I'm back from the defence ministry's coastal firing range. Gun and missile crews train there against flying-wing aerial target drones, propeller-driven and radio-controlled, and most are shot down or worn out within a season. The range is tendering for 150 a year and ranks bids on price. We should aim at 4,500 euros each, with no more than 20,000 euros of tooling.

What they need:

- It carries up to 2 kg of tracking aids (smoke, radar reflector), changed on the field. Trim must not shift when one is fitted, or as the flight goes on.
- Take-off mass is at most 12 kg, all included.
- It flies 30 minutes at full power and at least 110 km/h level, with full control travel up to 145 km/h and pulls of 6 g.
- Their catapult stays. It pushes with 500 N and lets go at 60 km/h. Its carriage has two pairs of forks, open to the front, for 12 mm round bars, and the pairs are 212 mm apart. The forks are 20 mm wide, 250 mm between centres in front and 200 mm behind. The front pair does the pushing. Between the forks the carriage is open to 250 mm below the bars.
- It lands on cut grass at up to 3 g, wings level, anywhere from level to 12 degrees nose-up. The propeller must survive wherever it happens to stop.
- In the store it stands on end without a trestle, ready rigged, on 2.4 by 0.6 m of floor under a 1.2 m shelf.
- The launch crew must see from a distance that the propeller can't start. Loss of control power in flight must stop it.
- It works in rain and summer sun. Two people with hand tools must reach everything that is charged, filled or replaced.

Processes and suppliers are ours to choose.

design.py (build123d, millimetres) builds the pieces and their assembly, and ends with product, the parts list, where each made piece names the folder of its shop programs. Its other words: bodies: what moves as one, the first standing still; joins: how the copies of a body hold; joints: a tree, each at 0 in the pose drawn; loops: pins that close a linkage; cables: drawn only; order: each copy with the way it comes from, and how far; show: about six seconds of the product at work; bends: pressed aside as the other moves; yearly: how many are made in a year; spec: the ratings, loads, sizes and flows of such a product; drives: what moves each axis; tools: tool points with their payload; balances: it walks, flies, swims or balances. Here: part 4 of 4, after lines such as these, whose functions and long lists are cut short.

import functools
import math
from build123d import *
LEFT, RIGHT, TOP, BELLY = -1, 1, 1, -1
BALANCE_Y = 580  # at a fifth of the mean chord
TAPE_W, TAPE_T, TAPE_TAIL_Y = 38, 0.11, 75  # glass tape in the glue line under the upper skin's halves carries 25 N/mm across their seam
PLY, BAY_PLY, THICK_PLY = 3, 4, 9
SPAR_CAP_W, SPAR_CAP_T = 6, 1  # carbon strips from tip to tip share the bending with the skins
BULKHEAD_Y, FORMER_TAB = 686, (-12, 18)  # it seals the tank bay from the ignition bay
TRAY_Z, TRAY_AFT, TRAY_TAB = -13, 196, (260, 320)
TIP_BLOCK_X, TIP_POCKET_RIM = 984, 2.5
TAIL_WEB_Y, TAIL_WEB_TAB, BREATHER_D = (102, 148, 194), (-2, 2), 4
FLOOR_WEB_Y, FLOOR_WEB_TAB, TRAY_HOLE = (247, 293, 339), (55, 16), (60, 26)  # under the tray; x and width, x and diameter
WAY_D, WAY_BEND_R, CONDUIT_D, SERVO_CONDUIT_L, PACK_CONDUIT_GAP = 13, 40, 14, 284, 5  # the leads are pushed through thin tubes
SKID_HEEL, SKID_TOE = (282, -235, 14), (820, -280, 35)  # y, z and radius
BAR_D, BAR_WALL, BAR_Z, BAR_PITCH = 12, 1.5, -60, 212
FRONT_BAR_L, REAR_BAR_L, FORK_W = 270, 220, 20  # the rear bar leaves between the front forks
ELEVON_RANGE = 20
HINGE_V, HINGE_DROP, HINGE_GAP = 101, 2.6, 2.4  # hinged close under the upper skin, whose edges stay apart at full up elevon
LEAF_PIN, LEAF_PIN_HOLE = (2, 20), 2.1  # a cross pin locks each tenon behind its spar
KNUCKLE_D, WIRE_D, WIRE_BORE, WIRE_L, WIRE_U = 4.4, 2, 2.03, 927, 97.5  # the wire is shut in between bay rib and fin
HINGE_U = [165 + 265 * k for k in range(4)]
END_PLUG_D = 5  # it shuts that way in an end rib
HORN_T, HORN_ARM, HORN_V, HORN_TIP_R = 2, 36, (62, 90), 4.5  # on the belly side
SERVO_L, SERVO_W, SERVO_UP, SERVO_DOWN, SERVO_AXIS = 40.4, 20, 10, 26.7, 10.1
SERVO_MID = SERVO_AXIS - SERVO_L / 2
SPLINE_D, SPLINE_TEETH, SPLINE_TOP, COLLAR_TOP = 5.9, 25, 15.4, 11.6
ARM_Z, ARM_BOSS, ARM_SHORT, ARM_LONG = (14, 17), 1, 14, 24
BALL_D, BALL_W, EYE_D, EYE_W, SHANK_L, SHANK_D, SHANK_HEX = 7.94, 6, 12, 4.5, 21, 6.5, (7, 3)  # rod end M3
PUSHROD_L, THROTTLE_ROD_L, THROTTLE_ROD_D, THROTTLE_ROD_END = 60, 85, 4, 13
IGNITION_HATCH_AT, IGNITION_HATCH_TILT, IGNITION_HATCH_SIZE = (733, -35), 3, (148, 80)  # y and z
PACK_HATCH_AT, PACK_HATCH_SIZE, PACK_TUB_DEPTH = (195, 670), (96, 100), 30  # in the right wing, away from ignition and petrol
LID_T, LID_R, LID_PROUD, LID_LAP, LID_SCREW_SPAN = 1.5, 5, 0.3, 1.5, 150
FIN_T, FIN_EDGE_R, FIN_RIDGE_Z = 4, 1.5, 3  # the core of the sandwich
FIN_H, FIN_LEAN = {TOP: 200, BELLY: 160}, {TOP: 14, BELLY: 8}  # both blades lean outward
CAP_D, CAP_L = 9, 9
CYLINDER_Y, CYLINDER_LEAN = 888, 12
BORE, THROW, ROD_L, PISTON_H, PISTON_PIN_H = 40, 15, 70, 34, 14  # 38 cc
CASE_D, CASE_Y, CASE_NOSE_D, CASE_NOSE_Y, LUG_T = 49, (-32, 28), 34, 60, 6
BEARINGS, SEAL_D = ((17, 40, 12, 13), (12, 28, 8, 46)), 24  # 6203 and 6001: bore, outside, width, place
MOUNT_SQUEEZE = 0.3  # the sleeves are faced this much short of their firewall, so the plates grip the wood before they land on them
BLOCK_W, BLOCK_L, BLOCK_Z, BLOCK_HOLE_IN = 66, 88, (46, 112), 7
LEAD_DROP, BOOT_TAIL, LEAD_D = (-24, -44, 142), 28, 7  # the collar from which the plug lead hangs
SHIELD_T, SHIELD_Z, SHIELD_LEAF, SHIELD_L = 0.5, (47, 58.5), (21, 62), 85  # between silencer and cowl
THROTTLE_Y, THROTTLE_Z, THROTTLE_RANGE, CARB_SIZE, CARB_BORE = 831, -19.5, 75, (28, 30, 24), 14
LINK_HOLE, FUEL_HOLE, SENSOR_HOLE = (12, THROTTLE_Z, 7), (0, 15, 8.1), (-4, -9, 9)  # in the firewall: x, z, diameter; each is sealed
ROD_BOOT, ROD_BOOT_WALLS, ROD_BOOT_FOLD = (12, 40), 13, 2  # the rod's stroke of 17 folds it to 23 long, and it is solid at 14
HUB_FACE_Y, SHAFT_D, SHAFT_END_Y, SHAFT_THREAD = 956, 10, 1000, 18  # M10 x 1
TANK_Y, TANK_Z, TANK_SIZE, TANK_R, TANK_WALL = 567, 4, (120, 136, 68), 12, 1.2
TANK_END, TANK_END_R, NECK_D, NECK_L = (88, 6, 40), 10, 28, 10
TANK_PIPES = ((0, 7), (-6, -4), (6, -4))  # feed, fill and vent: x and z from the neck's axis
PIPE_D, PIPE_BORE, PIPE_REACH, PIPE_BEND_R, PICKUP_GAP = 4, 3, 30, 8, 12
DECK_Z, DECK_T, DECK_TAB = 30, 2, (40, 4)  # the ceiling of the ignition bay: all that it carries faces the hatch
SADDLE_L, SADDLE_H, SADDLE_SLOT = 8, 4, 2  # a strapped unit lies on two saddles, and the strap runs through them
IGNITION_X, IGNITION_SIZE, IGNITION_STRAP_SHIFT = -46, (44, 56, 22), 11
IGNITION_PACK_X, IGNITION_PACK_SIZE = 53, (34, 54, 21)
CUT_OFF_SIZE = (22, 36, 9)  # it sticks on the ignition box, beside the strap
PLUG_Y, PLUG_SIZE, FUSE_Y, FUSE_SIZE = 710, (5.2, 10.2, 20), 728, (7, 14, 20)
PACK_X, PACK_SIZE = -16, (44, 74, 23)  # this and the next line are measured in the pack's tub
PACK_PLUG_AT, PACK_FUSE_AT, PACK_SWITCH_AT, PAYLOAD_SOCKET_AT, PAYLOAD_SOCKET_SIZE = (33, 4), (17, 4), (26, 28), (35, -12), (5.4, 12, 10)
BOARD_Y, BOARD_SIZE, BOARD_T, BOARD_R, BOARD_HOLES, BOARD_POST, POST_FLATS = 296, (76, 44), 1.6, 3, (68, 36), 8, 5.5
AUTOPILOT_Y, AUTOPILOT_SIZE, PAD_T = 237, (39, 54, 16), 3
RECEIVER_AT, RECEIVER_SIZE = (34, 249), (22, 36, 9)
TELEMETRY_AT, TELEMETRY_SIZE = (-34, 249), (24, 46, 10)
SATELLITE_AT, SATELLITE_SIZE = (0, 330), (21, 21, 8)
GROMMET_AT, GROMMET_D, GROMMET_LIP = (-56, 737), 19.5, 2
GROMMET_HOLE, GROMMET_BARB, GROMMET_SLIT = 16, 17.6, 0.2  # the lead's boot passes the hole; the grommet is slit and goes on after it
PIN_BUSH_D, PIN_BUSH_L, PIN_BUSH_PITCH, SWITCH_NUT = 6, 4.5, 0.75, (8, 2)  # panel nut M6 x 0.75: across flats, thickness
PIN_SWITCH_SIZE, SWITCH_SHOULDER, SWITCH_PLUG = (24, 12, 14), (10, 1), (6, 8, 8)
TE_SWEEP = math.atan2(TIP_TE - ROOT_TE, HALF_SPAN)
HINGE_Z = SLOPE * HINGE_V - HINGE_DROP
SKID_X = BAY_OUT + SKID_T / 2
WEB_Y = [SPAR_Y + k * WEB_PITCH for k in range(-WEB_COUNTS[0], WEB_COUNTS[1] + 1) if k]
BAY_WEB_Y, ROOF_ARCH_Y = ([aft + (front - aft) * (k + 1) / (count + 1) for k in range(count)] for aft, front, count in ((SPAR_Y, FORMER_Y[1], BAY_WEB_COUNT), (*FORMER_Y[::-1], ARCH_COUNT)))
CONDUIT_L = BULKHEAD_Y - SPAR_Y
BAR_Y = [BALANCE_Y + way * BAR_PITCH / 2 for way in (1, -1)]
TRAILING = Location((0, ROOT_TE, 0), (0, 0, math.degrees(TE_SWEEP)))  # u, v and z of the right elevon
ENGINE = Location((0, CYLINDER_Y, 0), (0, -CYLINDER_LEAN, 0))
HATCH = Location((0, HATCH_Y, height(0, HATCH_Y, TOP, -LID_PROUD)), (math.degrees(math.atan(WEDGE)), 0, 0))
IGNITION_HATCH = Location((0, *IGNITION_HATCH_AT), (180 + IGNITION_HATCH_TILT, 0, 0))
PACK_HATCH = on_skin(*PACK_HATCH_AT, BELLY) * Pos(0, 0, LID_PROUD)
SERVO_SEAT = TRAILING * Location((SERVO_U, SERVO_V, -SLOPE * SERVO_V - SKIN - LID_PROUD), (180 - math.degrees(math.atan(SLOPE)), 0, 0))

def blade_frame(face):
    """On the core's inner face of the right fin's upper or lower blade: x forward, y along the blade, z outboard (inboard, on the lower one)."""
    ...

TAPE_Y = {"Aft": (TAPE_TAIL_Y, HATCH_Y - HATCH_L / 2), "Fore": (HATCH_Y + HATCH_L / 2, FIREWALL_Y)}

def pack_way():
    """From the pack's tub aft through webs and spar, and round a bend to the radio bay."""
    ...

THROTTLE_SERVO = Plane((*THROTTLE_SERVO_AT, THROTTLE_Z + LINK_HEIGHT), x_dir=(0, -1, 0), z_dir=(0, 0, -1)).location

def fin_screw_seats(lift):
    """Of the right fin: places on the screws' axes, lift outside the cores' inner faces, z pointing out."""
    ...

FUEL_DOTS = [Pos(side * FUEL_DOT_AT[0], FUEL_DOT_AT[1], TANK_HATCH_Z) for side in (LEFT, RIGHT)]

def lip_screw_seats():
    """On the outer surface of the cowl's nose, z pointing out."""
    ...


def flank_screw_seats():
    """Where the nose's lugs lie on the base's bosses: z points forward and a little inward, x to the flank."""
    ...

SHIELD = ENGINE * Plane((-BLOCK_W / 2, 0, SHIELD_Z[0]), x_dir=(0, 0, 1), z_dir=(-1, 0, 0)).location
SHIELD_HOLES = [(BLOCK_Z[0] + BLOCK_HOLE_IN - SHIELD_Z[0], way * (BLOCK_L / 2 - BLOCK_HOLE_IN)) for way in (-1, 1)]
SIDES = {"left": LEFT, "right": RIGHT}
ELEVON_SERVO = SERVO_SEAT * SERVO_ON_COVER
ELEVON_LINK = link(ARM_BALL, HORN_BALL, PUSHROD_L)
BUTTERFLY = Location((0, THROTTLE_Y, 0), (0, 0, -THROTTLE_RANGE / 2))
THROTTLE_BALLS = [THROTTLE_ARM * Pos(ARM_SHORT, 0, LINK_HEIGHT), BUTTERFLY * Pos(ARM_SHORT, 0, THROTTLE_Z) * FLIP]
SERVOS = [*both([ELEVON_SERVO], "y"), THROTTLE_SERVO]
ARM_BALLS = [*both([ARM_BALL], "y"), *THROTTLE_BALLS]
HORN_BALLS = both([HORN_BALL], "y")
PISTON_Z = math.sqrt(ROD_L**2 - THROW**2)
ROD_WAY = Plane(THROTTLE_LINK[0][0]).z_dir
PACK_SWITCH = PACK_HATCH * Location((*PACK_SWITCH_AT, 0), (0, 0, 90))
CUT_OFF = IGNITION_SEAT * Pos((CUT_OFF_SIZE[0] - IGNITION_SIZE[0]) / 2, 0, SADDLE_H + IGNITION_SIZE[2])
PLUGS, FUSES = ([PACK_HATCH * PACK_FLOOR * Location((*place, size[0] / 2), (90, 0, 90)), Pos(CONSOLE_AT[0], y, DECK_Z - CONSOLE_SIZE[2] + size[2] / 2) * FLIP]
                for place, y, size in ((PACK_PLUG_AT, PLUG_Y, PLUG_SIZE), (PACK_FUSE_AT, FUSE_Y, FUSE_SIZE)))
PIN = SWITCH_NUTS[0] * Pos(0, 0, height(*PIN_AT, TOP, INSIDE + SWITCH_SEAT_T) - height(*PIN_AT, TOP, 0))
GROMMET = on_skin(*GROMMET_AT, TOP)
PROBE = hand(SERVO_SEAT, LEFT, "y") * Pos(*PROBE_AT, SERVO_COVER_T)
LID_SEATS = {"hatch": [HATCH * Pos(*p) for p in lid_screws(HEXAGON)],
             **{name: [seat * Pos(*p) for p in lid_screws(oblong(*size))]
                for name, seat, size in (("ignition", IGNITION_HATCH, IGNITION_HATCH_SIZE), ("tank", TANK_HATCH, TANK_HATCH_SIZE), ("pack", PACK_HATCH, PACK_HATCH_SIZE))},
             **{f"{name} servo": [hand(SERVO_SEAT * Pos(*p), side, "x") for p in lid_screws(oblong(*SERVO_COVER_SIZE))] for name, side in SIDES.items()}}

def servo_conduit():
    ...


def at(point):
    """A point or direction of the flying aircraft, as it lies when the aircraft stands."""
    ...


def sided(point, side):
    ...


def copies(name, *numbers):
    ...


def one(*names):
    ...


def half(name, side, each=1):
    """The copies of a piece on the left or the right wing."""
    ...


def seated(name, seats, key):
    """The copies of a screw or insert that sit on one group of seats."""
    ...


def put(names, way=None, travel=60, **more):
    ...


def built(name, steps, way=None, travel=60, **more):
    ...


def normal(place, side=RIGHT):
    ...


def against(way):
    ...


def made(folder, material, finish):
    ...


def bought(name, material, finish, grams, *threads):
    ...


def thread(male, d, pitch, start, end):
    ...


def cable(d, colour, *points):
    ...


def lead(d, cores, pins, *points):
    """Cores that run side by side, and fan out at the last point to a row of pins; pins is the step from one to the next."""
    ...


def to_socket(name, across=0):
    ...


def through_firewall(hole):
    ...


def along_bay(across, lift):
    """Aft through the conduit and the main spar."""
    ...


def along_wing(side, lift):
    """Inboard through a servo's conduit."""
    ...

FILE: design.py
def from_pack(lift):
    """Through the pack's conduit."""
    start, bend, end = (p + (0, 0, lift) for p in pack_way())
    back, on = (start - bend).normalized(), (end - bend).normalized()
    return [start, start - back * WAY_BEND_R, bend + back * WAY_BEND_R, bend + (back + on) * WAY_BEND_R * (1 - math.sqrt(0.5)), bend + on * WAY_BEND_R, end]


def in_tub(*points):
    return [PACK_HATCH * Pos(*p) for p in points]


NOSE, ABOVE, BELOW, AFT = (0, 1, 0), (0, 0, 1), (0, 0, -1), (0, -1, 0)
HINGE_WAY = (math.cos(TE_SWEEP), math.sin(TE_SWEEP), 0)
BEHIND_HINGE = (math.sin(TE_SWEEP), -math.cos(TE_SWEEP), 0)
ENGINE_NAME = "two-stroke petrol aircraft engine 38 cc, 2.8 kW at 8500 rpm, with carburettor, Hall sensor and silencer"
SERVO_NAME = "high-voltage hobby servo, standard case, 60 g, digital, 6 to 8.4 V, 180 deg, 2 N m, with grommets and eyelets"
ROD_END_NAME = "female rod end M3, right-hand, bore 3, 2.4 kN"
TANK_NAME = "petrol tank 1.05 l with stopper, three pipes and felt clunk"
PIN_SWITCH_NAME = "pin-flag switch, 10 A, open while the pin is in, sealed to IP67, with M6 x 0.75 bush and keyed plug"
FOAM_NAME = "two-part polyurethane pouring resin that rises to a rigid foam of 30 kg/m3"
WHITE, ORANGE, FIN_PAINT = "#ececf0 paint", "#f56e14 paint", {LEFT: "#e03808 paint", RIGHT: "#1a1a1a paint"}
BLADES = {"Upper": TOP, "Lower": BELLY}
PLYWOOD_PIECES = ("Main spar", "Rear spar", "Bay rib", "Rib 1", "Rib 2", "Rib 3", "Firewall", "Bulkhead", "Front tank former", "Rear tank former", "Tray", "Elevon spar", "Elevon rib", "End rib")
WEBS = {side: [f"Web {n} {name}" if abs(y - PACK_HATCH_AT[1]) < PACK_HATCH_SIZE[1] / 2 else f"Web {n}" for n, y in enumerate(WEB_Y, 1)] for name, side in SIDES.items()}
TAIL_WEBS, FLOOR_WEBS, BAY_WEBS, ARCHES = ([f"{name} {n + 1}" for n in range(len(places))]
                                           for name, places in (("Tail web", TAIL_WEB_Y), ("Floor web", FLOOR_WEB_Y), ("Bay web", BAY_WEB_Y), ("Roof arch", ROOF_ARCH_Y)))
ENGINE_FIXED = one("Crankcase", "Cylinder", "Cylinder head", "Head plates", "Head nipple", "Spark plug", "Lead boot", "Silencer", "Carburettor", "Rear bearing outer ring", "Front bearing outer ring", "Shaft seal")
ENGINE_TURNING = one("Crankshaft", "Rear bearing inner ring", "Front bearing inner ring")
BULKHEADS = one("Firewall", "Bulkhead", "Rear tank former")
BAY_WALLS = BULKHEADS + one("Front tank former", "Tray", "Deck", *TAIL_WEBS, *BAY_WEBS, *ARCHES)
FRAMES = dict(zip(LID_SEATS, one("Hatch frame", "Ignition frame", "Tank frame", "Pack tub") + copies("Servo tub", 1, 2)))
SERVO_RATIO = HORN_ARM / ARM_LONG


def folder(name):
    return name.lower().replace(" ", "_")


pieces = {
    **{name: made(folder(name), "plywood", "plywood") for name in (*PLYWOOD_PIECES, *ARCHES)},
    **{name: made(folder(name), "spruce", "spruce") for name in ("Nose strip left", "Nose strip right", "Edge strip")},
    **{name: made(folder(name), "foam", "white foam") for name in (*WEBS[LEFT], *WEBS[RIGHT], *TAIL_WEBS, *FLOOR_WEBS, *BAY_WEBS, "Upper fin foam", "Lower fin foam")},
    "Skid": made("skid", "plywood", WHITE),
    **{name: made(folder(name), "aluminium 6061-T6", "aluminium") for name in ("Front bar", "Rear bar", "Mount plate")},
    **{name: made(folder(name), "ASA", WHITE) for name in ("Upper skin left", "Upper skin right", "Lower skin", "Elevon upper skin", "Elevon lower skin")},
    **{name: made(folder(name), "PA12", "white plastic") for name in ("Tip block left", "Tip block right", "Deck", "Ignition frame", "Tank frame", "Pack tub", "Servo tub", "Servo cover", "Probe cover")},
    **{name: made(folder(name), "PA12", "black plastic") for name in ("Hatch frame", "Cowl strip")},
    **{name: made(folder(name), "phenolic laminate", "#161616 plastic") for name in ("Hatch", "Ignition hatch", "Tank hatch", "Pack hatch", "Horn")},
    "Hinge leaf": made("hinge_leaf", "PA6", "white plastic"),
    **{name: made(folder(name), "PA12", ORANGE) for name in ("Cowl base", "Cowl nose", "Spinner")},
    **{f"{which} fin core {name}": made(folder(f"{which} fin core {name}"), "plywood", FIN_PAINT[side]) for which in BLADES for name, side in SIDES.items()},
    **{f"{which} fin facing {name}": made(folder(f"{which} fin facing"), "plywood", FIN_PAINT[side]) for which in BLADES for name, side in SIDES.items()},
    "Fin cap": made("fin_cap", "aluminium 7075-T6", "aluminium"),
    "Hinge wire": made("hinge_wire", "stainless steel 304", "stainless steel"),
    "Heat shield": made("heat_shield", "stainless steel 304", "stainless steel"),
    "Standoff": made("standoff", "aluminium 6061-T6", "aluminium"),
    "Backplate": made("backplate", "aluminium 6061-T6", ORANGE),
    "Streamer": made("streamer", "fabric", "#f0402c fabric"),
    "Streamer clip": made("streamer_clip", "stainless steel 304", "stainless steel"),
    **{name: made(folder(name), "foam", "black foam") for name in ("Autopilot pad", "Tank cushion", "Tank pad")},
    "Power board": made("power_board", "FR4", "green"),
    **{f"{which} spar cap": bought(f"pultruded carbon strip {SPAR_CAP_W} x {SPAR_CAP_T}, cut to {2 * TIP_BLOCK_X} for the {which.lower()} cap", "carbon fibre in epoxy", "black plastic", 18) for which in BLADES},
    **{f"{which} seam tape": bought(f"woven glass tape {TAPE_W} wide, cut to {round(front - aft)} and laid in epoxy", "glass fibre in epoxy", "#dfe6d4 plastic", round((front - aft) / 130, 1)) for which, (aft, front) in TAPE_Y.items()},
    "Elevon core": bought(f"{FOAM_NAME}, 0.74 l", "polyurethane resin foam", "#e6dcae foam", 22),
    "End plug": bought(f"ABS rod {END_PLUG_D}, cut to {PLY}", "ABS", "white plastic", 0.06),
    # The engine's outside is drawn whole, its inside only as far as it moves, and its mass is shared out over its pieces
    "Crankcase": bought(ENGINE_NAME, "aluminium", "#3c3e42 paint", 290),
    "Cylinder": bought(ENGINE_NAME, "aluminium", "#72747c paint", 560, *[thread(False, 5, 0.8, *[(x - BLOCK_W / 2, y, SHIELD_Z[0] + z) for x in (0, 10)]) for z, y in SHIELD_HOLES]),
    "Cylinder head": bought(ENGINE_NAME, "aluminium", "#8c9098 paint", 188.8),
    "Head nipple": bought(ENGINE_NAME, "brass", "brass", 1.2),
    "Head plates": bought(ENGINE_NAME, "aluminium", "#3c3e42 paint", 25),
    "Spark plug": bought(ENGINE_NAME, "steel", "black rubber", 25),
    "Lead boot": bought(ENGINE_NAME, "steel", "#4a4c50 paint", 8),
    "Silencer": bought(ENGINE_NAME, "aluminium", "aluminium", 65),
    "Carburettor": bought(ENGINE_NAME, "aluminium", "aluminium", 70),
    "Butterfly": bought(ENGINE_NAME, "brass", "brass", 7, thread(False, 3, 0.5, (ARM_SHORT, 0, THROTTLE_Z + BALL_W / 2), (ARM_SHORT, 0, THROTTLE_Z + BALL_W / 2 + 4))),
    "Crankshaft": bought(ENGINE_NAME, "steel", "steel", 225, thread(True, SHAFT_D, 1, (0, SHAFT_END_Y - CYLINDER_Y - SHAFT_THREAD, 0), (0, SHAFT_END_Y - CYLINDER_Y, 0)),
                         thread(False, 4, 0.7, (0, SHAFT_END_Y - CYLINDER_Y, 0), (0, SHAFT_END_Y - CYLINDER_Y - 14, 0))),
    **{f"{end} bearing {which} ring": bought(ENGINE_NAME, "bearing steel", "steel", grams) for end, grams in (("Rear", 32), ("Front", 11)) for which in ("outer", "inner")},
    "Shaft seal": bought(ENGINE_NAME, "rubber FKM", "black rubber", 3),
    "Connecting rod": bought(ENGINE_NAME, "steel", "steel", 40),
    "Piston": bought(ENGINE_NAME, "aluminium", "aluminium", 55),
    "Propeller": bought("propeller 20 x 10 inch, two blades, bore 10, drilled for two pegs", "PA6-GF30", "#222224 plastic", 135),
    "Propeller washer": bought("propeller washer 30 x 10.5 x 3", "steel", "zinc steel", 15),
    "Propeller nut": {"bought": "ISO4032 M10x1"},
    "Propeller jam nut": {"bought": "ISO4035 M10x1"},
    "Spinner screw": {"bought": "ISO4762 M4x30"},
    "Servo case": bought(SERVO_NAME, "pa6, glass-filled", "black plastic", 58.8),
    "Servo output": bought(SERVO_NAME, "brass", "brass", 1.2, thread(False, 3, 0.5, (0, 0, SPLINE_TOP), (0, 0, SPLINE_TOP - 5))),
    "Servo arm": bought("aluminium servo arm, 25 teeth, M3 holes at 14 and 24", "aluminium", "red paint", 2,
                        *[thread(False, 3, 0.5, (r, 0, ARM_Z[1] + ARM_BOSS), (r, 0, ARM_Z[0])) for r in (ARM_SHORT, ARM_LONG)]),
    "Rod end": bought(ROD_END_NAME, "zinc steel", "zinc steel", 4.5, thread(False, 3, 0.5, (0, 0, -SHANK_L), (0, 0, 10 - SHANK_L))),
    "Rod end ball": bought(ROD_END_NAME, "bearing steel", "chrome", 1.5),
    "Pushrod": {"bought": f"ROD M3x{PUSHROD_L}"},
    "Throttle rod": bought(f"glass-fibre pushrod {THROTTLE_ROD_D} x {THROTTLE_ROD_L} with M3 ends", "glass fibre in epoxy", "white plastic", 2.5,
                           *[thread(True, 3, 0.5, (0, 0, z), (0, 0, z + way * THROTTLE_ROD_END)) for z, way in ((0, -1), (-THROTTLE_ROD_L, 1))]),
    "Rod boot": {**bought(f"bellows boot {ROD_BOOT[0]} x {ROD_BOOT[1]} for a {THROTTLE_ROD_D} mm pushrod, 25 stroke", "rubber NBR", "black rubber", 1), "flexible": True},
    "Jam nut": {"bought": "ISO4032 M3"},
    "Lock nut": {"bought": "ISO10511 M3"},
    "Arm screw": {"bought": "ISO7380 M3x6"},
    "Link screw": {"bought": "ISO7380 M3x10"},
    "Horn screw": {"bought": "ISO4762 M3x14"},
    "Servo screw": {"bought": "TAPPING 2.9x13"},
    "Insert": {"bought": "INSERT M3x4"},
    "Lid screw": {"bought": "ISO7380 M3x6", "finish": "blackened steel"},
    "Fin insert": {"bought": "INSERT M4x8"},
    "Fin washer": {"bought": "ISO7089 M4", "finish": "blackened steel"},
    "Fin screw": {"bought": "ISO7380 M4x12", "finish": "blackened steel"},
    "Leaf pin": {"bought": f"ISO2338 {LEAF_PIN[0]}x{LEAF_PIN[1]}"},
    "Shield screw": {"bought": "ISO7380 M5x8"},
    "Nose screw": {"bought": "TAPPING 2.9x9.5"},
    "Cowl screw": {"bought": "WOOD 3x12"},
    "Mount sleeve": bought(f"aluminium spacer 8 x 5.3 x 9, faced to {MOUNT_SQUEEZE} under the firewall's thickness", "aluminium", "aluminium", 0.7),
    "Firewall bung": bought("slit FKM cable bung 9 x 3.2 x 9", "rubber FKM", "black rubber", 1),
    "Fuel tube": bought("nylon tube 8 x 6, cut to 110", "PA12", "white plastic", 2.5),
    "Conduit": bought(f"thin-walled PVC tube 14 x 13, cut to {CONDUIT_L}", "PVC", "grey plastic", 9),
    "Servo conduit": bought(f"thin-walled PVC tube 14 x 13, cut to {SERVO_CONDUIT_L}", "PVC", "grey plastic", 8),
    "Pack conduit": {**bought("corrugated nylon conduit 14 x 13, cut to 360", "PA6", "black plastic", 8), "flexible": True},
    "Engine washer": bought("wedge-lock washer pair M5, 5.4 x 9 x 1.8", "steel", "zinc steel", 0.5),
    "Firewall screw": {"bought": "ISO4762 M5x30"},
    "Engine screw": {"bought": "ISO4762 M5x16"},
    "Board screw": {"bought": "ISO7380 M3x6"},
    "Board post": bought(f"hexagon standoff M3 x {BOARD_POST}, female-female, 5.5 across flats, brass", "brass", "brass", 1.4, thread(False, 3, 0.5, (0, 0, 0), (0, 0, BOARD_POST))),
    "Tank": bought(TANK_NAME, "HDPE", "white plastic", 80),
    "Tank stopper": bought(TANK_NAME, "rubber FKM", "black rubber", 28),
    "Filler valve": bought("self-closing fuel filler valve for 3 mm petrol line", "brass", "brass", 4.5),
    "Vent nipple": bought("bulkhead nipple for 3 mm petrol line", "brass", "brass", 4.3),
    "Control pack": bought("lithium-ion battery of two 21700 cells, 7.4 V 4.2 Ah 15 A, with protection board and thermistor", "lithium cell", "blue plastic", 155),
    "Ignition pack": bought("lithium polymer battery of two 103450 cells, 7.4 V 2 Ah, with protection board and thermistor", "lithium cell", "blue plastic", 80),
    "Long strap": {**bought("hook-and-loop strap 16 x 250", "fabric", "black fabric", 4), "flexible": True},
    "Short strap": {**bought("hook-and-loop strap 16 x 190", "fabric", "black fabric", 3), "flexible": True},
    "Box strap": {**bought("hook-and-loop strap 16 x 200", "fabric", "black fabric", 3), "flexible": True},
    "Pack connector": bought("keyed two-pole socket XT30 with its plug, 15 A", "PA6", "yellow plastic", 3),
    "Control fuse": bought("holder with mini blade fuse 10 A", "PA6", "black plastic", 4),
    "Ignition fuse": bought("holder with mini blade fuse 3 A", "PA6", "black plastic", 4),
    "Payload socket": bought("keyed three-pole panel socket MR30", "PA6", "yellow plastic", 1.5),
    "Ignition box": bought("electronic ignition unit 4.8 to 8.4 V, 0.6 A", "aluminium", "aluminium", 125),
    "Ignition cut-off": bought("optically isolated ignition cut-off switch 7.4 V 3 A", "ABS", "red plastic", 15),
    "Autopilot": bought("autopilot 5 V 1.5 W with gyros, accelerometers and barometer", "ABS", "#303236 plastic", 40),
    "Command receiver": bought("command receiver 2.4 GHz with antenna, 5 V 0.3 W", "ABS", "black plastic", 10),
    "Telemetry radio": bought("telemetry radio 868 MHz with antenna, 5 V 0.5 W", "ABS", "grey plastic", 20),
    "Satellite receiver": bought("miniature satellite receiver with compass and patch antenna, 5 V 0.3 W", "ABS", "black plastic", 8),
    "Airspeed probe": bought("pitot-static probe with pressure sensor, 5 V", "aluminium", "aluminium", 10),
    "Grommet": {**bought(f"slit push-in rubber grommet with a tapered lip for a {GROMMET_HOLE} mm hole, bore {LEAD_D}, thin panel", "rubber", "black rubber", 1.4), "flexible": True},
    "Pin switch": bought(PIN_SWITCH_NAME, "PA6", "#8a8c90 plastic", 12, thread(True, PIN_BUSH_D, PIN_BUSH_PITCH, (0, 0, 0), (0, 0, PIN_BUSH_L))),
    "Switch nut": bought("thin panel nut M6x0.75, hexagon 8, 2 thick, brass", "brass", "nickel", 0.52, thread(False, PIN_BUSH_D, PIN_BUSH_PITCH, (0, 0, 0), (0, 0, SWITCH_NUT[1]))),
    "Safety pin": bought(PIN_SWITCH_NAME, "stainless steel 304", "stainless steel", 2),
}

bodies = {
    "wing": one("Main spar"),
    "propeller": ENGINE_TURNING + one("Backplate", "Propeller", "Propeller washer", "Propeller nut", "Propeller jam nut", "Spinner", "Spinner screw"),
    "connecting rod": one("Connecting rod"),
    "piston": one("Piston"),
    "butterfly": ["Butterfly-1", "Rod end ball-4", "Link screw-4"],
    "throttle arm": ["Servo output-3", "Servo arm-3", "Arm screw-3", "Rod end ball-3", "Link screw-3"],
    "throttle rod": ["Throttle rod-1", *copies("Rod end", 5, 6), *copies("Jam nut", 5, 6)],
    "safety pin": one("Safety pin", "Streamer clip", "Streamer"),
    "control pin": ["Safety pin-2"],
}
joints = [
    {"name": "propeller", "type": "hinge", "on": "wing", "moves": "propeller", "at": at((0, CYLINDER_Y + BEARINGS[0][3], 0)), "axis": at(NOSE)},
    {"name": "big end", "type": "hinge", "on": "propeller", "moves": "connecting rod", "at": at(ENGINE * Pos(THROW, 0, 0)), "axis": at(NOSE)},
    {"name": "piston", "type": "slide", "on": "wing", "moves": "piston", "at": at(ENGINE * Pos(0, 0, PISTON_Z)), "axis": at(normal(ENGINE)), "range": [ROD_L - THROW - PISTON_Z, ROD_L + THROW - PISTON_Z]},
    {"name": "throttle", "type": "hinge", "on": "wing", "moves": "butterfly", "at": at(BUTTERFLY), "axis": at(ABOVE), "range": [0, THROTTLE_RANGE]},
    {"name": "throttle servo", "type": "hinge", "on": "wing", "moves": "throttle arm", "at": at(THROTTLE_SERVO * Pos(0, 0, COLLAR_TOP)), "axis": at(ABOVE)},
    {"name": "throttle rod", "type": "hinge", "on": "throttle arm", "moves": "throttle rod", "at": at(THROTTLE_BALLS[0]), "axis": at(ABOVE)},
    # A spring detent inside each switch holds its pin until it is pulled out and taken away
    {"name": "safety pin", "type": "slide", "on": "wing", "moves": "safety pin", "at": at(PIN), "axis": at(normal(PIN)), "range": [0, 40], "loose": True},
    {"name": "control pin", "type": "slide", "on": "wing", "moves": "control pin", "at": at(PACK_SWITCH), "axis": at(normal(PACK_SWITCH)), "range": [0, 40], "loose": True},
]
loops = [{"between": ["connecting rod", "piston"], "at": at(ENGINE * Pos(0, 0, PISTON_Z)), "axis": at(NOSE)},
         {"between": ["throttle rod", "butterfly"], "at": at(THROTTLE_BALLS[1]), "axis": at(ABOVE)}]
drives = [{"joint": "propeller", "by": one("Crankcase", "Crankshaft"), "rated": 3.1, "peak": 3.6, "speed": 8500 * 6},
          {"joint": "throttle", "by": ["Servo case-3", "Servo output-3"], "rated": 0.67, "peak": 2, "speed": 375}]
# Screws that go into metal without a lock nut or wedge washers are set with thread glue, which the joins don't list
joins = [
    *[[wall, rib_, "glue"] for wall in BAY_WALLS for rib_ in copies("Bay rib", 1, 2)],
    *[[other, host, "glue"] for host, others in (
        ("Main spar-1", one("Upper spar cap", "Lower spar cap", "Tray", "Conduit")), ("Tray-1", one(*FLOOR_WEBS)),
        *((f"Upper skin {name}-1", BULKHEADS + one("Lower skin", "Upper spar cap", "Aft seam tape", "Fore seam tape", "Hatch frame", "Cowl strip",
                                                   "Front tank former", "Deck", *TAIL_WEBS, *BAY_WEBS, *ARCHES)) for name in SIDES),
        ("Lower skin-1", BULKHEADS + one("Lower spar cap", "Ignition frame", "Tank frame", "Pack tub", *TAIL_WEBS, *FLOOR_WEBS, *BAY_WEBS)),
        ("Firewall-1", copies("Mount sleeve", 1, 2, 3, 4) + one("Deck", "Fuel tube", "Rod boot", "Firewall bung")),
        ("Bulkhead-1", one("Deck", "Fuel tube", "Conduit")), ("Front tank former-1", one("Tank cushion")), ("Rear tank former-1", ["Tank cushion-2", "Conduit-1"]), ("Bay rib-2", one("Pack conduit")),
        ("Tank hatch-1", copies("Tank pad", 1, 2) + one("Filler valve", "Vent nipple")), ("Deck-1", ["Pack connector-2", "Ignition fuse-1"]),
        ("Pack tub-1", one("Pack connector", "Control fuse")), ("Pack hatch-1", one("Payload socket")), ("Probe cover-1", one("Airspeed probe"))) for other in others],
    # The knurled inserts are melted in, not pressed cold
    *[[insert, frame, "press"] for key, frame in FRAMES.items() for insert in seated("Insert", LID_SEATS, key)],
    # These units stick on adhesive foam tape and can be peeled off
    *[[unit_, "Tray-1", "glue"] for unit_ in one("Autopilot pad", "Command receiver", "Telemetry radio", "Satellite receiver")],
    ["Autopilot-1", "Autopilot pad-1", "glue"], ["Ignition cut-off-1", "Ignition box-1", "glue"],
    # The straps close by hook and loop
    *[[f"{band}-1", f"{held}-1", "tie"] for band, *both_ in (("Long strap", "Control pack", "Pack tub"), ("Short strap", "Ignition pack", "Deck"), ("Box strap", "Ignition box", "Deck")) for held in both_],
    ["Grommet-1", "Upper skin left-1", "snap"],
    ["Streamer clip-1", "Safety pin-1", "linked"],
]


def framed(key, way):
    """A hatch's frame gets its inserts, and is glued in from the inside."""
    return built(f"{key} frame", [put([FRAMES[key]]), put(seated("Insert", LID_SEATS, key), way, 20)], against(way), 40)


# Each spar's leaves are glued with a straight setting wire through their knuckles, so they settle in line within the play of their slots
panels, skinning, controls, tips = [], [], [], []
for k, (name, side) in enumerate(SIDES.items()):
    def mine(piece, each=1):
        return half(piece, side, each)

    outboard, axis, behind = (side, 0, 0), sided(HINGE_WAY, side), sided(BEHIND_HINGE, side)
    (bay_rib,), (rear_spar,), (skid,), (elevon_spar,), (elevon_rib,), (horn,) = map(mine, ("Bay rib", "Rear spar", "Skid", "Elevon spar", "Elevon rib", "Horn"))
    ribs, webs = [mine(f"Rib {n}")[0] for n in (1, 2, 3)], [(mine if web in WEBS[-side] else one)(web)[0] for web in WEBS[side]]
    nose, block, cover = f"Nose strip {name}-1", f"Tip block {name}-1", one("Servo cover" if k else "Probe cover")
    leaves, pins, (tail_rib, *end_ribs), elevon_skins = mine("Hinge leaf", 8), mine("Leaf pin", 8), mine("End rib", 3), mine("Elevon upper skin") + mine("Elevon lower skin")
    tail_plug, *end_plugs = mine("End plug", 3)
    elevon_frame = [elevon_spar, elevon_rib, *end_ribs, *mine("Edge strip"), *mine("Elevon core")]
    cores, sheets = one(*[f"{which} fin core {name}" for which in BLADES]), [copies(f"{which} fin facing {name}", 1, 2) for which in BLADES]
    foams = [mine(f"{which} fin foam")[0] for which in BLADES]
    fin_seats = fin_screw_seats(0)
    inserts, washers, screws = (mine(f"Fin {piece}", len(fin_seats)) for piece in ("insert", "washer", "screw"))
    horn_ball, rod = f"Rod end ball-{5 + k}", mine("Pushrod") + mine("Rod end", 2) + mine("Jam nut", 2)
    bodies[f"{name} elevon"] = [*elevon_frame, *end_plugs, horn, horn_ball, *elevon_skins, *leaves[4:], *pins[4:], *mine("Horn screw"), *mine("Lock nut")]
    bodies[f"{name} servo arm"] = [mine(piece)[0] for piece in ("Servo output", "Servo arm", "Arm screw", "Rod end ball", "Link screw")]
    bodies[f"{name} pushrod"] = rod
    turn = at([-side * c for c in axis])  # a positive angle raises the trailing edge
    joints += [
        {"name": f"{name} elevon", "type": "hinge", "on": "wing", "moves": f"{name} elevon", "at": at(sided(TRAILING * Pos(HINGE_U[1], HINGE_V, HINGE_Z), side)), "axis": turn, "range": [-ELEVON_RANGE, ELEVON_RANGE]},
        {"name": f"{name} servo", "type": "hinge", "on": "wing", "moves": f"{name} servo arm", "at": at(SERVOS[k] * Pos(0, 0, COLLAR_TOP)), "axis": turn},
        {"name": f"{name} pushrod", "type": "hinge", "on": f"{name} servo arm", "moves": f"{name} pushrod", "at": at(ARM_BALLS[k]), "axis": turn},
    ]
    loops.append({"between": [f"{name} pushrod", f"{name} elevon"], "at": at(HORN_BALLS[k]), "axis": turn})
    drives.append({"joint": f"{name} elevon", "by": mine("Servo case") + mine("Servo output"), "rated": round(0.66 * SERVO_RATIO, 2), "peak": 2 * SERVO_RATIO, "speed": 375 / SERVO_RATIO})
    joins += [[insert, block, "press"] for insert in inserts]
    joins += [[a, b, "glue"] for a, others in (
        ("Main spar-1", [bay_rib, block, *ribs]), (rear_spar, [*ribs, *leaves[:4]]), (bay_rib, webs + mine("Servo conduit")), (skid, [bay_rib, "Lower skin-1", *one("Front bar", "Rear bar")]),
        *((sheet, [nose, bay_rib, *ribs, *webs, rear_spar, block, tail_rib]) for sheet in one(f"Upper skin {name}", "Lower skin")), ("Lower skin-1", mine("Servo tub")),
        *((leaf, [pin]) for leaf, pin in zip(leaves, pins)), (elevon_spar, [elevon_rib, *leaves[4:]]), *((sheet, elevon_frame) for sheet in elevon_skins), (horn, [elevon_rib]),
        *((rib_, [plug]) for rib_, plug in zip(mine("End rib", 3), mine("End plug", 3))), *((foam, [core, *pair]) for foam, core, pair in zip(foams, cores, sheets)),
        (cores[0], cores[1:]), *((core, [*pair, cap]) for core, pair, cap in zip(cores, sheets, mine("Fin cap", 2)))) for b in others]
    panels += [
        put(ribs[:1], ABOVE, 100), put(mine("Servo conduit"), normal(servo_conduit(), side), SERVO_CONDUIT_L), put(ribs[1:], ABOVE, 100), put(webs, BELOW, 100),
        *built(f"{name} rear spar", [put([rear_spar]), put(leaves[:4], behind, 20), put(pins[:4], axis, 25)], AFT, 30),
        *built(f"{name} tip", [put([block]), *[put([insert], normal(seat, side), 20) for insert, seat in zip(inserts, fin_seats)]], outboard, 30),
    ]
    seat = normal(SERVO_SEAT, side)
    skinning += [put([nose, tail_rib], ABOVE, 30), put([tail_plug], outboard, 10), *framed(f"{name} servo", seat)]
    controls += [
        *built(f"{name} elevon", [
            put([elevon_spar]), put(leaves[4:], against(behind), 20), put(pins[4:], against(axis), 25), put([elevon_rib], behind, 20), put(elevon_skins[1:], BELOW, 30),
            put(end_ribs, ABOVE, 30), put(mine("Edge strip"), ABOVE, 30), put([horn], BELOW, 40), put(elevon_skins[:1], ABOVE, 30), put(mine("Elevon core"), in_place="poured"),
            put(end_plugs[:1], against(outboard), 10), put(end_plugs[1:], outboard, 10)], behind, 40),
        put(mine("Hinge wire"), axis, WIRE_L + 10),
        *built(f"{name} servo", [
            put(mine("Servo case") + mine("Servo output")), put(mine("Servo arm"), axis, 15), put(mine("Arm screw"), axis, 15),
            put(cover, seat, 50), put(mine("Servo screw", 4), axis, 15), *[put(one("Airspeed probe"), seat, 30)] * (side == LEFT)], seat, 60),
        put(seated("Lid screw", LID_SEATS, f"{name} servo"), seat, 20),
        *built(f"{name} pushrod", [put(mine("Pushrod")), *[put([piece], normal(ELEVON_LINK[0][n], side), 15) for n in (0, 1) for piece in mine("Jam nut", 2)[n:n + 1]],
                                   *[put([mine("Rod end", 2)[n], ball], normal(ELEVON_LINK[0][n], side), 15) for n, ball in enumerate((mine("Rod end ball")[0], horn_ball))]], axis, 20),
        put(mine("Link screw") + mine("Horn screw"), axis, 20), put(mine("Lock nut"), against(axis), 15),
    ]
    fin = [put(cores[:1]), put(cores[1:], BELOW, 20)]
    for (inner, outer), foam, face in zip(sheets, foams, BLADES.values()):
        fin += [put([inner], against(outboard), 20), *[put([piece], normal(blade_frame(face) * Rot(90 - 90 * face, 0, 0), side), 20) for piece in (foam, outer)]]
    tips += [*built(f"{name} fin", [*fin, put(mine("Fin cap", 2), AFT, 20)], outboard, 30),
             *[put([piece], normal(seat, side), 20) for washer, screw_, seat in zip(washers, screws, fin_seats) for piece in (washer, screw_)]]

ACROSS = (1, 0, 0)
order = [
    put(["Bay rib-1"]),
    *built("firewall", [
        put(one("Firewall")), put(copies("Mount sleeve", 1, 2, 3, 4), NOSE, 20), put(copies("Mount plate", 1, 2), NOSE, 20), put(copies("Standoff", 1, 2, 3, 4), NOSE, 20),
        put(copies("Mount plate", 3, 4), AFT, 20), put(copies("Engine washer", 1, 2, 3, 4), AFT, 20), put(copies("Firewall screw", 1, 2, 3, 4), AFT, 40)], ACROSS, 20),
    *built("deck", [put(one("Deck")), put(["Pack connector-2", "Ignition fuse-1"], BELOW, 30)], ACROSS, 20), put(one("Bulkhead"), ACROSS, 20),
    *built("front former", [put(one("Front tank former")), put(["Tank cushion-1"], AFT, 20)], ACROSS, 20),
    *built("rear former", [put(one("Rear tank former")), put(["Tank cushion-2"], NOSE, 20)], ACROSS, 20),
    put(one(*ARCHES, *BAY_WEBS), ACROSS, 20), put(one("Conduit"), AFT, CONDUIT_L + 10), put(one(*TAIL_WEBS), ACROSS, 20),
    *built("tray", [put(one("Tray")), put(copies("Board post", 1, 2, 3, 4), ABOVE, 20), put(copies("Board screw", 1, 2, 3, 4), BELOW, 20), put(one(*FLOOR_WEBS), BELOW, 20)], ACROSS, 20),
    put(["Bay rib-2"], ACROSS, 20), put(one("Fuel tube"), NOSE, 180), put(one("Main spar"), BELOW, 80),
    *panels, put(one("Pack conduit"), in_place="threaded"), put(one("Upper spar cap"), ABOVE, 20), put(one("Lower spar cap"), BELOW, 20),
    *built("lower skin", [put(one("Lower skin")), *skinning, *framed("ignition", normal(IGNITION_HATCH)), *framed("tank", BELOW), *framed("pack", normal(PACK_HATCH))], BELOW, 100),
    put(copies("Skid", 1, 2), BELOW, 60), put(one("Front bar", "Rear bar"), ACROSS, FRONT_BAR_L),
    *built("upper skin", [
        put(one("Upper skin left")), put(one("Upper skin right"), ABOVE, 100), put(one("Aft seam tape", "Fore seam tape"), BELOW, 70), *framed("hatch", normal(HATCH))], ABOVE, 100),
    put(one("Cowl strip"), ABOVE, 20),
    *controls, *tips,
    put(one("Pin switch"), path=[at(Plane(PIN).z_dir * -2 * PIN_BUSH_L), at((0, 0, -100))]), put(one("Switch nut"), normal(PIN), 20), put(one("Safety pin"), normal(PIN), 40),
    put(["Servo case-3", "Servo output-3"], BELOW, 80), put(copies("Servo screw", 9, 10, 11, 12), BELOW, 50), put(one("Rod boot"), path=[at((0, -16, 0)), at((0, 0, -50))]),
    put(one("Cowl base"), NOSE, 120), put(copies("Cowl screw", 1, 2, 3, 4), NOSE, 200),
    *built("engine", [
        put(ENGINE_FIXED + ENGINE_TURNING + one("Butterfly", "Connecting rod", "Piston")), put(one("Heat shield"), NOSE, 130), put(copies("Shield screw", 1, 2), normal(SHIELD), 30),
        *built("throttle rod", [put(one("Throttle rod")), put(["Jam nut-6"], -ROD_WAY, 15), put(["Rod end-6", "Rod end ball-4"], -ROD_WAY, 15)], BELOW, 20),
        put(["Link screw-4"], BELOW, 20)], NOSE, 240),
    put(copies("Engine washer", 5, 6, 7, 8), NOSE, 120), put(copies("Engine screw", 1, 2, 3, 4), NOSE, 120),
    put(["Jam nut-5"], path=[at(ROD_WAY * 13), at((0, 0, -40))]), put(["Rod end-5", "Rod end ball-3"], path=[at(ROD_WAY * 9.5), at((0, 0, -7)), at((0, 5, 0)), at((0, 0, -30))]),
    put(["Servo arm-3"], BELOW, 40, turn={"at": at(THROTTLE_SERVO), "axis": at(ABOVE), "angle": 120}),  # it goes on its spline turned aside, and swings over the ball
    put(["Arm screw-3", "Link screw-3"], BELOW, 40), put(one("Firewall bung"), path=[at((0, -28, 0)), at((0, 0, -50))]),
    put(one("Cowl nose"), NOSE, 160), *[put([f"Nose screw-{k}"], normal(seat), 15) for k, seat in enumerate(lip_screw_seats() + flank_screw_seats(), 1)],
    *[put(one(piece), NOSE, 100) for piece in ("Backplate", "Propeller", "Propeller washer", "Propeller nut", "Propeller jam nut", "Spinner", "Spinner screw")],
    put(one("Ignition box", "Ignition pack"), BELOW, 80), put(one("Box strap", "Short strap"), in_place="tied"), put(one("Ignition cut-off"), BELOW, 60), put(one("Grommet"), normal(GROMMET), 20),
    put(one("Tank", "Tank stopper"), BELOW, 90),
    put(one("Autopilot pad", "Command receiver", "Telemetry radio", "Satellite receiver"), ABOVE, 60), put(one("Autopilot", "Power board"), ABOVE, 60), put(copies("Board screw", 5, 6, 7, 8), ABOVE, 60),
    put(one("Control pack", "Pack connector", "Control fuse"), normal(PACK_HATCH), 50), put(one("Long strap"), in_place="tied"),

    put(one("Ignition hatch"), normal(IGNITION_HATCH), 10),
    *built("tank hatch", [put(one("Tank hatch")), put(copies("Tank pad", 1, 2) + one("Filler valve", "Vent nipple"), ABOVE, 20)], path=[at((0, 0, -9)), at((0, -4, 0)), at((0, 0, -90))]),
    *built("pack hatch", [put(one("Pack hatch")), put(["Pin switch-2"], against(normal(PACK_HATCH)), 40),
                          *[put([piece], normal(PACK_HATCH), 20) for piece in ("Switch nut-2", "Safety pin-2", "Payload socket-1")]], normal(PACK_HATCH), 30),
    put(one("Hatch"), normal(HATCH), 20), *[put(seated("Lid screw", LID_SEATS, key), normal(LID_SEATS[key][0]), 10) for key in ("ignition", "tank", "pack", "hatch")],
    put(one("Streamer clip"), in_place="opened"), put(one("Streamer"), in_place="threaded"),
]

# Control rail: 7.4 V from the control pack through its connector, a 10 A fuse and its own pin switch, all in the pack's tub, to the power board; 7.5 A with three servos stalled.
#   The board feeds the left, right and throttle servos (2.5 A each at stall) through a 4 A fuse each, and the payload socket through 2 A, each by a three-core lead.
# 5 V rail, 1 A, from the board's low-dropout converter behind a 1.5 A fuse: the autopilot, and through it the command receiver, telemetry radio, satellite receiver and airspeed probe.
# Ignition rail: 7.4 V, 0.6 A, from the ignition pack through its connector, a 3 A fuse, the pin switch in the upper skin and the cut-off to the ignition box,
#   which reads the Hall sensor and fires the plug. The cut-off is worked by its own channel of the command receiver, not by the autopilot and never by hand.
#   Either pin, the cut-off, a loss of control power and the shut throttle each stop the engine.
#   Only the throttle's and the cut-off's leads enter the ignition bay; their cores run in a braided screen, which isn't drawn
# Red cores are live, black ones the return, the others carry signals; the plug lead returns through its shield.
# The plugs at the ends of the leads and the slack at the hatches aren't drawn; the yellow cables are the fuel lines (feed, fill, vent), tied on their barbs
POWER_WIRE, IGNITION_WIRE, SERVO_WIRE, SIGNAL_WIRE, FUEL_LINE = 2.3, 1.7, 1.3, 1, 5  # AWG 18, 22, 22 thin-walled and 28
POLE_PITCH, PIN_PITCH = 5, 2.54  # XT30, and the board's plugs
PAIR, THREE_CORES, FOUR_CORES = ("black", "red"), ("white", "red", "black"), ("black", "red", "white", "grey")
AUTOPILOT_CORES = ("white", "white", "white", "white", "black", "grey", "red", "black")
SHELF = TRAY_Z + PLY
AUTOPILOT_TOP, AUTOPILOT_SIDE = SHELF + PAD_T + AUTOPILOT_SIZE[2], AUTOPILOT_SIZE[0] / 2
PIPE_ENDS = [Vector(x, TANK_Y + TANK_SIZE[1] / 2 + TANK_END[1] + NECK_L + 10, TANK_Z + z) for x, z in TANK_PIPES]
BOOT = ENGINE * Pos(*LEAD_DROP)
BOX_SIDE, CUT_OFF_FACE = IGNITION_X + IGNITION_SIZE[0] / 2, (CUT_OFF * Pos(0, 0, CUT_OFF_SIZE[2])).position
SERVO_LEAD = ELEVON_SERVO * Pos(SERVO_MID, 0, -SERVO_DOWN)


def terminals(place, pitch, length=0):
    """The two poles at one end of a connector or fuse holder."""
    return [(place * Pos(0, way * pitch / 2, length)).position for way in (-1, 1)]


def switch_poles(place):
    return [place * Pos(-PIN_SWITCH_SIZE[0] / 2 - SWITCH_PLUG[0], way * POLE_PITCH / 2, -SWITCH_SHOULDER[1] - PIN_SWITCH_SIZE[2] / 2) for way in (-1, 1)]


(PACK_LIVE, PACK_RETURN), (SPARK_LIVE, SPARK_RETURN) = (terminals(plug, POLE_PITCH) for plug in PLUGS)
PACK_FUSE, SPARK_FUSE = (terminals(fuse, FUSE_SIZE[1] / 2) for fuse in FUSES)
PACK_PLUG, SPARK_PLUG = (plug * Pos(0, 0, PLUG_SIZE[2]) for plug in PLUGS)
cables = [
    # engine
    cable(LEAD_D, "#8a8c8e", BOOT * Pos(0, -BOOT_TAIL, 0), BOOT * Pos(0, -BOOT_TAIL - 10, 0), (-55, 780, 122), (-55, 750, 94), GROMMET * Pos(0, 0, 12), GROMMET, GROMMET * Pos(0, 0, -10), (*GROMMET_AT, DECK_Z - SADDLE_H)),
    *lead(SIGNAL_WIRE, THREE_CORES, (0, 0, SIGNAL_WIRE), ENGINE * Pos(0, CASE_NOSE_Y - 14, -CASE_NOSE_D / 2 - 3), (3, 924, -27), (0, 900, -31), (-4, 850, -31), (-5, 815, -19), *through_firewall(SENSOR_HOLE),
          (-5, 770, -8), (-11, 759, 2), (-18, 753, 11), (BOX_SIDE, 752, 12)),
    # fuel
    cable(FUEL_LINE, "yellow", (FUEL_HOLE[0], THROTTLE_Y - CARB_SIZE[1] / 2 - 6, FUEL_HOLE[1]), *through_firewall(FUEL_HOLE), (FUEL_HOLE[0], BULKHEAD_Y - PLY, FUEL_HOLE[1]), PIPE_ENDS[0] + (0, 3, 0), PIPE_ENDS[0]),
    *[cable(FUEL_LINE, "yellow", end, end + (side, 6, 0), (side * 22, 679, 0), (side * 39, 671, -6), dot * Pos(0, 0, 17), dot * Pos(0, 0, 8)) for side, end, dot in zip((LEFT, RIGHT), PIPE_ENDS[1:], FUEL_DOTS)],
    # ignition rail
    *lead(IGNITION_WIRE, PAIR, (0, POLE_PITCH, 0), (IGNITION_PACK_X + 12, IGNITION_HATCH_AT[0] - IGNITION_PACK_SIZE[1] / 2, 14), (62, 699, 12), (48, 696, -6), (24, 694, -16), (-4, 699, -22), SPARK_PLUG * Pos(0, 0, 7), SPARK_PLUG),
    cable(IGNITION_WIRE, "red", SPARK_LIVE, SPARK_LIVE + (0, 2, 6), SPARK_FUSE[1] + (0, -2, 6), SPARK_FUSE[1]),
    cable(IGNITION_WIRE, "red", SPARK_FUSE[0], SPARK_FUSE[0] + (2, 0, 9), (2, 728, 24), (6, 726, DECK_Z + 1), (6, 726, 43), (10, 726, 48), switch_poles(PIN)[1]),
    cable(IGNITION_WIRE, "red", switch_poles(PIN)[0], (10, 721, 48), (6, 721, 43), (6, 721, DECK_Z + 1), (0, 720, 25), (-15, 719, 22), (-21.5, 719, 10), (-24, 720, -5), (-40, 722, -11), CUT_OFF_FACE + (4, -10, -4), CUT_OFF_FACE + (2, -10, 0)),
    cable(IGNITION_WIRE, "black", SPARK_RETURN, SPARK_RETURN + (-3, 0, 6), (-21.5, 709, 9), (-24, 711, -5), (-40, 715, -11), CUT_OFF_FACE + (4, -14, -4), CUT_OFF_FACE + (2, -14, 0)),
    *lead(IGNITION_WIRE, PAIR, (0, IGNITION_WIRE, 0), CUT_OFF_FACE + (2, 12, 0), CUT_OFF_FACE + (4, 12, -4), (-38, 746, -10), (-20, 747, -2), (-18, 747, 14), (BOX_SIDE, 747, 19)),
    # control rail
    *lead(POWER_WIRE, PAIR, Plane(PACK_HATCH).x_dir * POLE_PITCH, *in_tub((PACK_X + PACK_SIZE[0] / 2, -30, -21), (15, -32, -22), (28, -29, -25)), PACK_PLUG * Pos(0, 0, 5), PACK_PLUG),
    cable(POWER_WIRE, "red", PACK_LIVE, *in_tub((30, 9, -26), (25, 11, -25.5), (21, 8, -25)), PACK_FUSE[1]),
    cable(POWER_WIRE, "red", PACK_FUSE[0], *in_tub((13, 11, -24), (12, 14, -17), (12, 7, -10), (17, 1, -8), (23, 4, -8)), switch_poles(PACK_SWITCH)[1]),
    cable(POWER_WIRE, "red", switch_poles(PACK_SWITCH)[0], *in_tub((28, 2, -8), (26, -12, -10), (23, -28, -13)), *from_pack(3.5), (56, 333, 9), *to_socket("battery", -POLE_PITCH / 2)),
    cable(POWER_WIRE, "black", PACK_RETURN, *in_tub((37, 11, -24), (38, 10, -16), (32, -10, -17), (26, -32, -16)), *from_pack(1), (58, 331, 6), *to_socket("battery", POLE_PITCH / 2)),
    *lead(SERVO_WIRE, THREE_CORES, (0, PIN_PITCH, 0), *in_tub((*PAYLOAD_SOCKET_AT, LID_T - PAYLOAD_SOCKET_SIZE[2] / 2), (34, -15, -10), (28, -32, -12)), *from_pack(-3), (50, 338, 6), (14, 326, 16), *to_socket("payload")),
    # servos and cut-off
    *lead(SERVO_WIRE, THREE_CORES, (0, PIN_PITCH, 0), THROTTLE_SERVO * Pos(SERVO_MID + SERVO_L / 2, 0, 4 - SERVO_DOWN), (24, 702, 24), (34, 694, 21), (56, 694, 9), (67, 693, 2), *along_bay(0, 2.5), (52, 358, 12), (0, 332, 19), *to_socket("throttle")),
    *lead(SERVO_WIRE, THREE_CORES, (0, PIN_PITCH, 0), CUT_OFF * Pos(0, CUT_OFF_SIZE[1] / 2, 5), (-54, 703, -2), (-34, 694, -4), (20, 691.5, -4), (54, 698, -12), (67, 694, -5), *along_bay(0, -2.5), (68, 350, -5), (60, 300, -4),
          (52, 262, -4), (RECEIVER_AT[0] + RECEIVER_SIZE[0] / 2, 258, SHELF + 5)),
    *[core for name, side in SIDES.items()
      for core in lead(SERVO_WIRE, THREE_CORES, (0, PIN_PITCH, 0), sided(SERVO_LEAD, side), sided(SERVO_LEAD * Pos(-3, 0, -4), side), *along_wing(side, 2), (side * 62, 264, 8), (side * 48, 276, 13), *to_socket(f"{name} elevon"))],
    # sensors and radios
    *lead(SIGNAL_WIRE, FOUR_CORES, (0, SIGNAL_WIRE, 0), PROBE * Pos(0, 0, -10), PROBE * Pos(-3, 0, -15), PROBE * Pos(-10, -5, -18), PROBE * Pos(-10, -36, -20), *along_wing(LEFT, -2), (-64, 254, 1), (-54, 224, -2), (-36, 219, 0), (-AUTOPILOT_SIDE, 219, 1)),
    *lead(SIGNAL_WIRE, AUTOPILOT_CORES, (PIN_PITCH, 0, 0), (-4, AUTOPILOT_Y + AUTOPILOT_SIZE[1] / 2, 5), (-5, 269, 8), (-7, 274, 15), *to_socket("autopilot")),
    *[core for side, place, size in ((RIGHT, RECEIVER_AT, RECEIVER_SIZE), (LEFT, TELEMETRY_AT, TELEMETRY_SIZE))
      for core in lead(SIGNAL_WIRE, FOUR_CORES, (0, SIGNAL_WIRE, 0), (*place, SHELF + size[2]), (side * 32, place[1], 8), (side * 22, place[1], 14), (side * 14, place[1], 13), (side * 12, place[1], AUTOPILOT_TOP))],
    *lead(SIGNAL_WIRE, FOUR_CORES, (0, 0, SIGNAL_WIRE), (-SATELLITE_SIZE[0] / 2, SATELLITE_AT[1], SHELF + 4), (-20, 326, -6), (-22, 310, -6), (-16, 276, -6), (-14, 269, -4), (-14, AUTOPILOT_Y + AUTOPILOT_SIZE[1] / 2, -3)),
]

product = {
    "name": "Flying-wing aerial target",
    "yearly": 150,
    "pieces": pieces,
    "bodies": bodies,
    "joins": joins,
    "joints": joints,
    "loops": loops,
    "drives": drives,
    "cables": cables,
    "order": order,
    "balances": True,
    "bends": [["Rod boot-1", piece] for piece in ("Throttle rod-1", "Jam nut-5", "Rod end-5")],  # its tip travels with the rod, ahead of nut and rod end
    "tools": [{"on": "Front bar-1", "at": at((0, BALANCE_Y, BAR_Z)), "payload_kg": 2}],  # a tracking aid is clamped to both bars, midway between which the aircraft balances; none is fitted
    "show": [
        {"move": {"control pin": 40, "safety pin": 40}, "seconds": 0.6},
        {"move": {"propeller": 720}, "seconds": 1, "steady": True},
        {"move": {"propeller": 1800, "throttle": THROTTLE_RANGE, "left elevon": ELEVON_RANGE, "right elevon": ELEVON_RANGE}, "seconds": 1.1, "steady": True},
        {"move": {"propeller": 3240, "left elevon": -ELEVON_RANGE, "right elevon": ELEVON_RANGE}, "seconds": 1.1, "steady": True},
        {"move": {"propeller": 4680, "left elevon": ELEVON_RANGE, "right elevon": -ELEVON_RANGE}, "seconds": 1.1, "steady": True},
        {"move": {"propeller": 5760, "throttle": 0, "left elevon": 0, "right elevon": 0}, "seconds": 1.1, "steady": True},
    ],
    "spec": {
        "grams": 7000,
        "volts": 7.4,
        "flows": [{"of": "petrol", "bar": 0.1, "in": at((PIPE_ENDS[0].X, TANK_Y - TANK_SIZE[1] / 2 + PICKUP_GAP + 2, PIPE_ENDS[0].Z)), "out": at(PIPE_ENDS[0] - (0, 2, 0)), "bore": 2}],  # from the pickup to the feed line
        "loads": [{"on": "Skid-1", "newtons": 50, "way": at(ACROSS), "at": at((-SKID_X, SKID_HEEL[0] + SKID_HEEL[2], SKID_HEEL[1]))},  # landing with drift
                  {"on": "Skid-2", "newtons": 50, "way": at(ACROSS), "at": at((SKID_X, SKID_TOE[0] - SKID_TOE[2], SKID_TOE[1]))},  # the same on a toe
                  {"on": "Fin cap-4", "newtons": 80, "way": at(ABOVE), "at": at(blade_frame(BELLY) * Pos(CAP_L / 2, FIN_H[BELLY], -FIN_T / 2))},  # a wing that drops on the ground run
                  *[{"on": skid, "newtons": 160, "way": at(ABOVE), "at": at((side * SKID_X, y + way * radius, z))}
                    for skid, side in zip(copies("Skid", 1, 2), (LEFT, RIGHT)) for (y, z, radius), way in ((SKID_HEEL, 1), (SKID_TOE, -1))],  # landing at 3 g, on the heels and then on the toes
                  *[{"on": "Front bar-1", "newtons": 250, "way": at(NOSE), "at": at((side * (FRONT_BAR_L - FORK_W) / 2, BAR_Y[0], BAR_Z))} for side in (LEFT, RIGHT)],  # 500 N in all, 5 g at launch
                  *[{"on": "Rear bar-1", "newtons": 85, "way": at(ABOVE), "at": at((side * (REAR_BAR_L - FORK_W) / 2, BAR_Y[1], BAR_Z))} for side in (LEFT, RIGHT)],  # its nose-up moment
                  *[{"joint": f"{name} elevon", "newton_metres": 1.7} for name in SIDES]],  # full travel at 145 km/h
    },
}
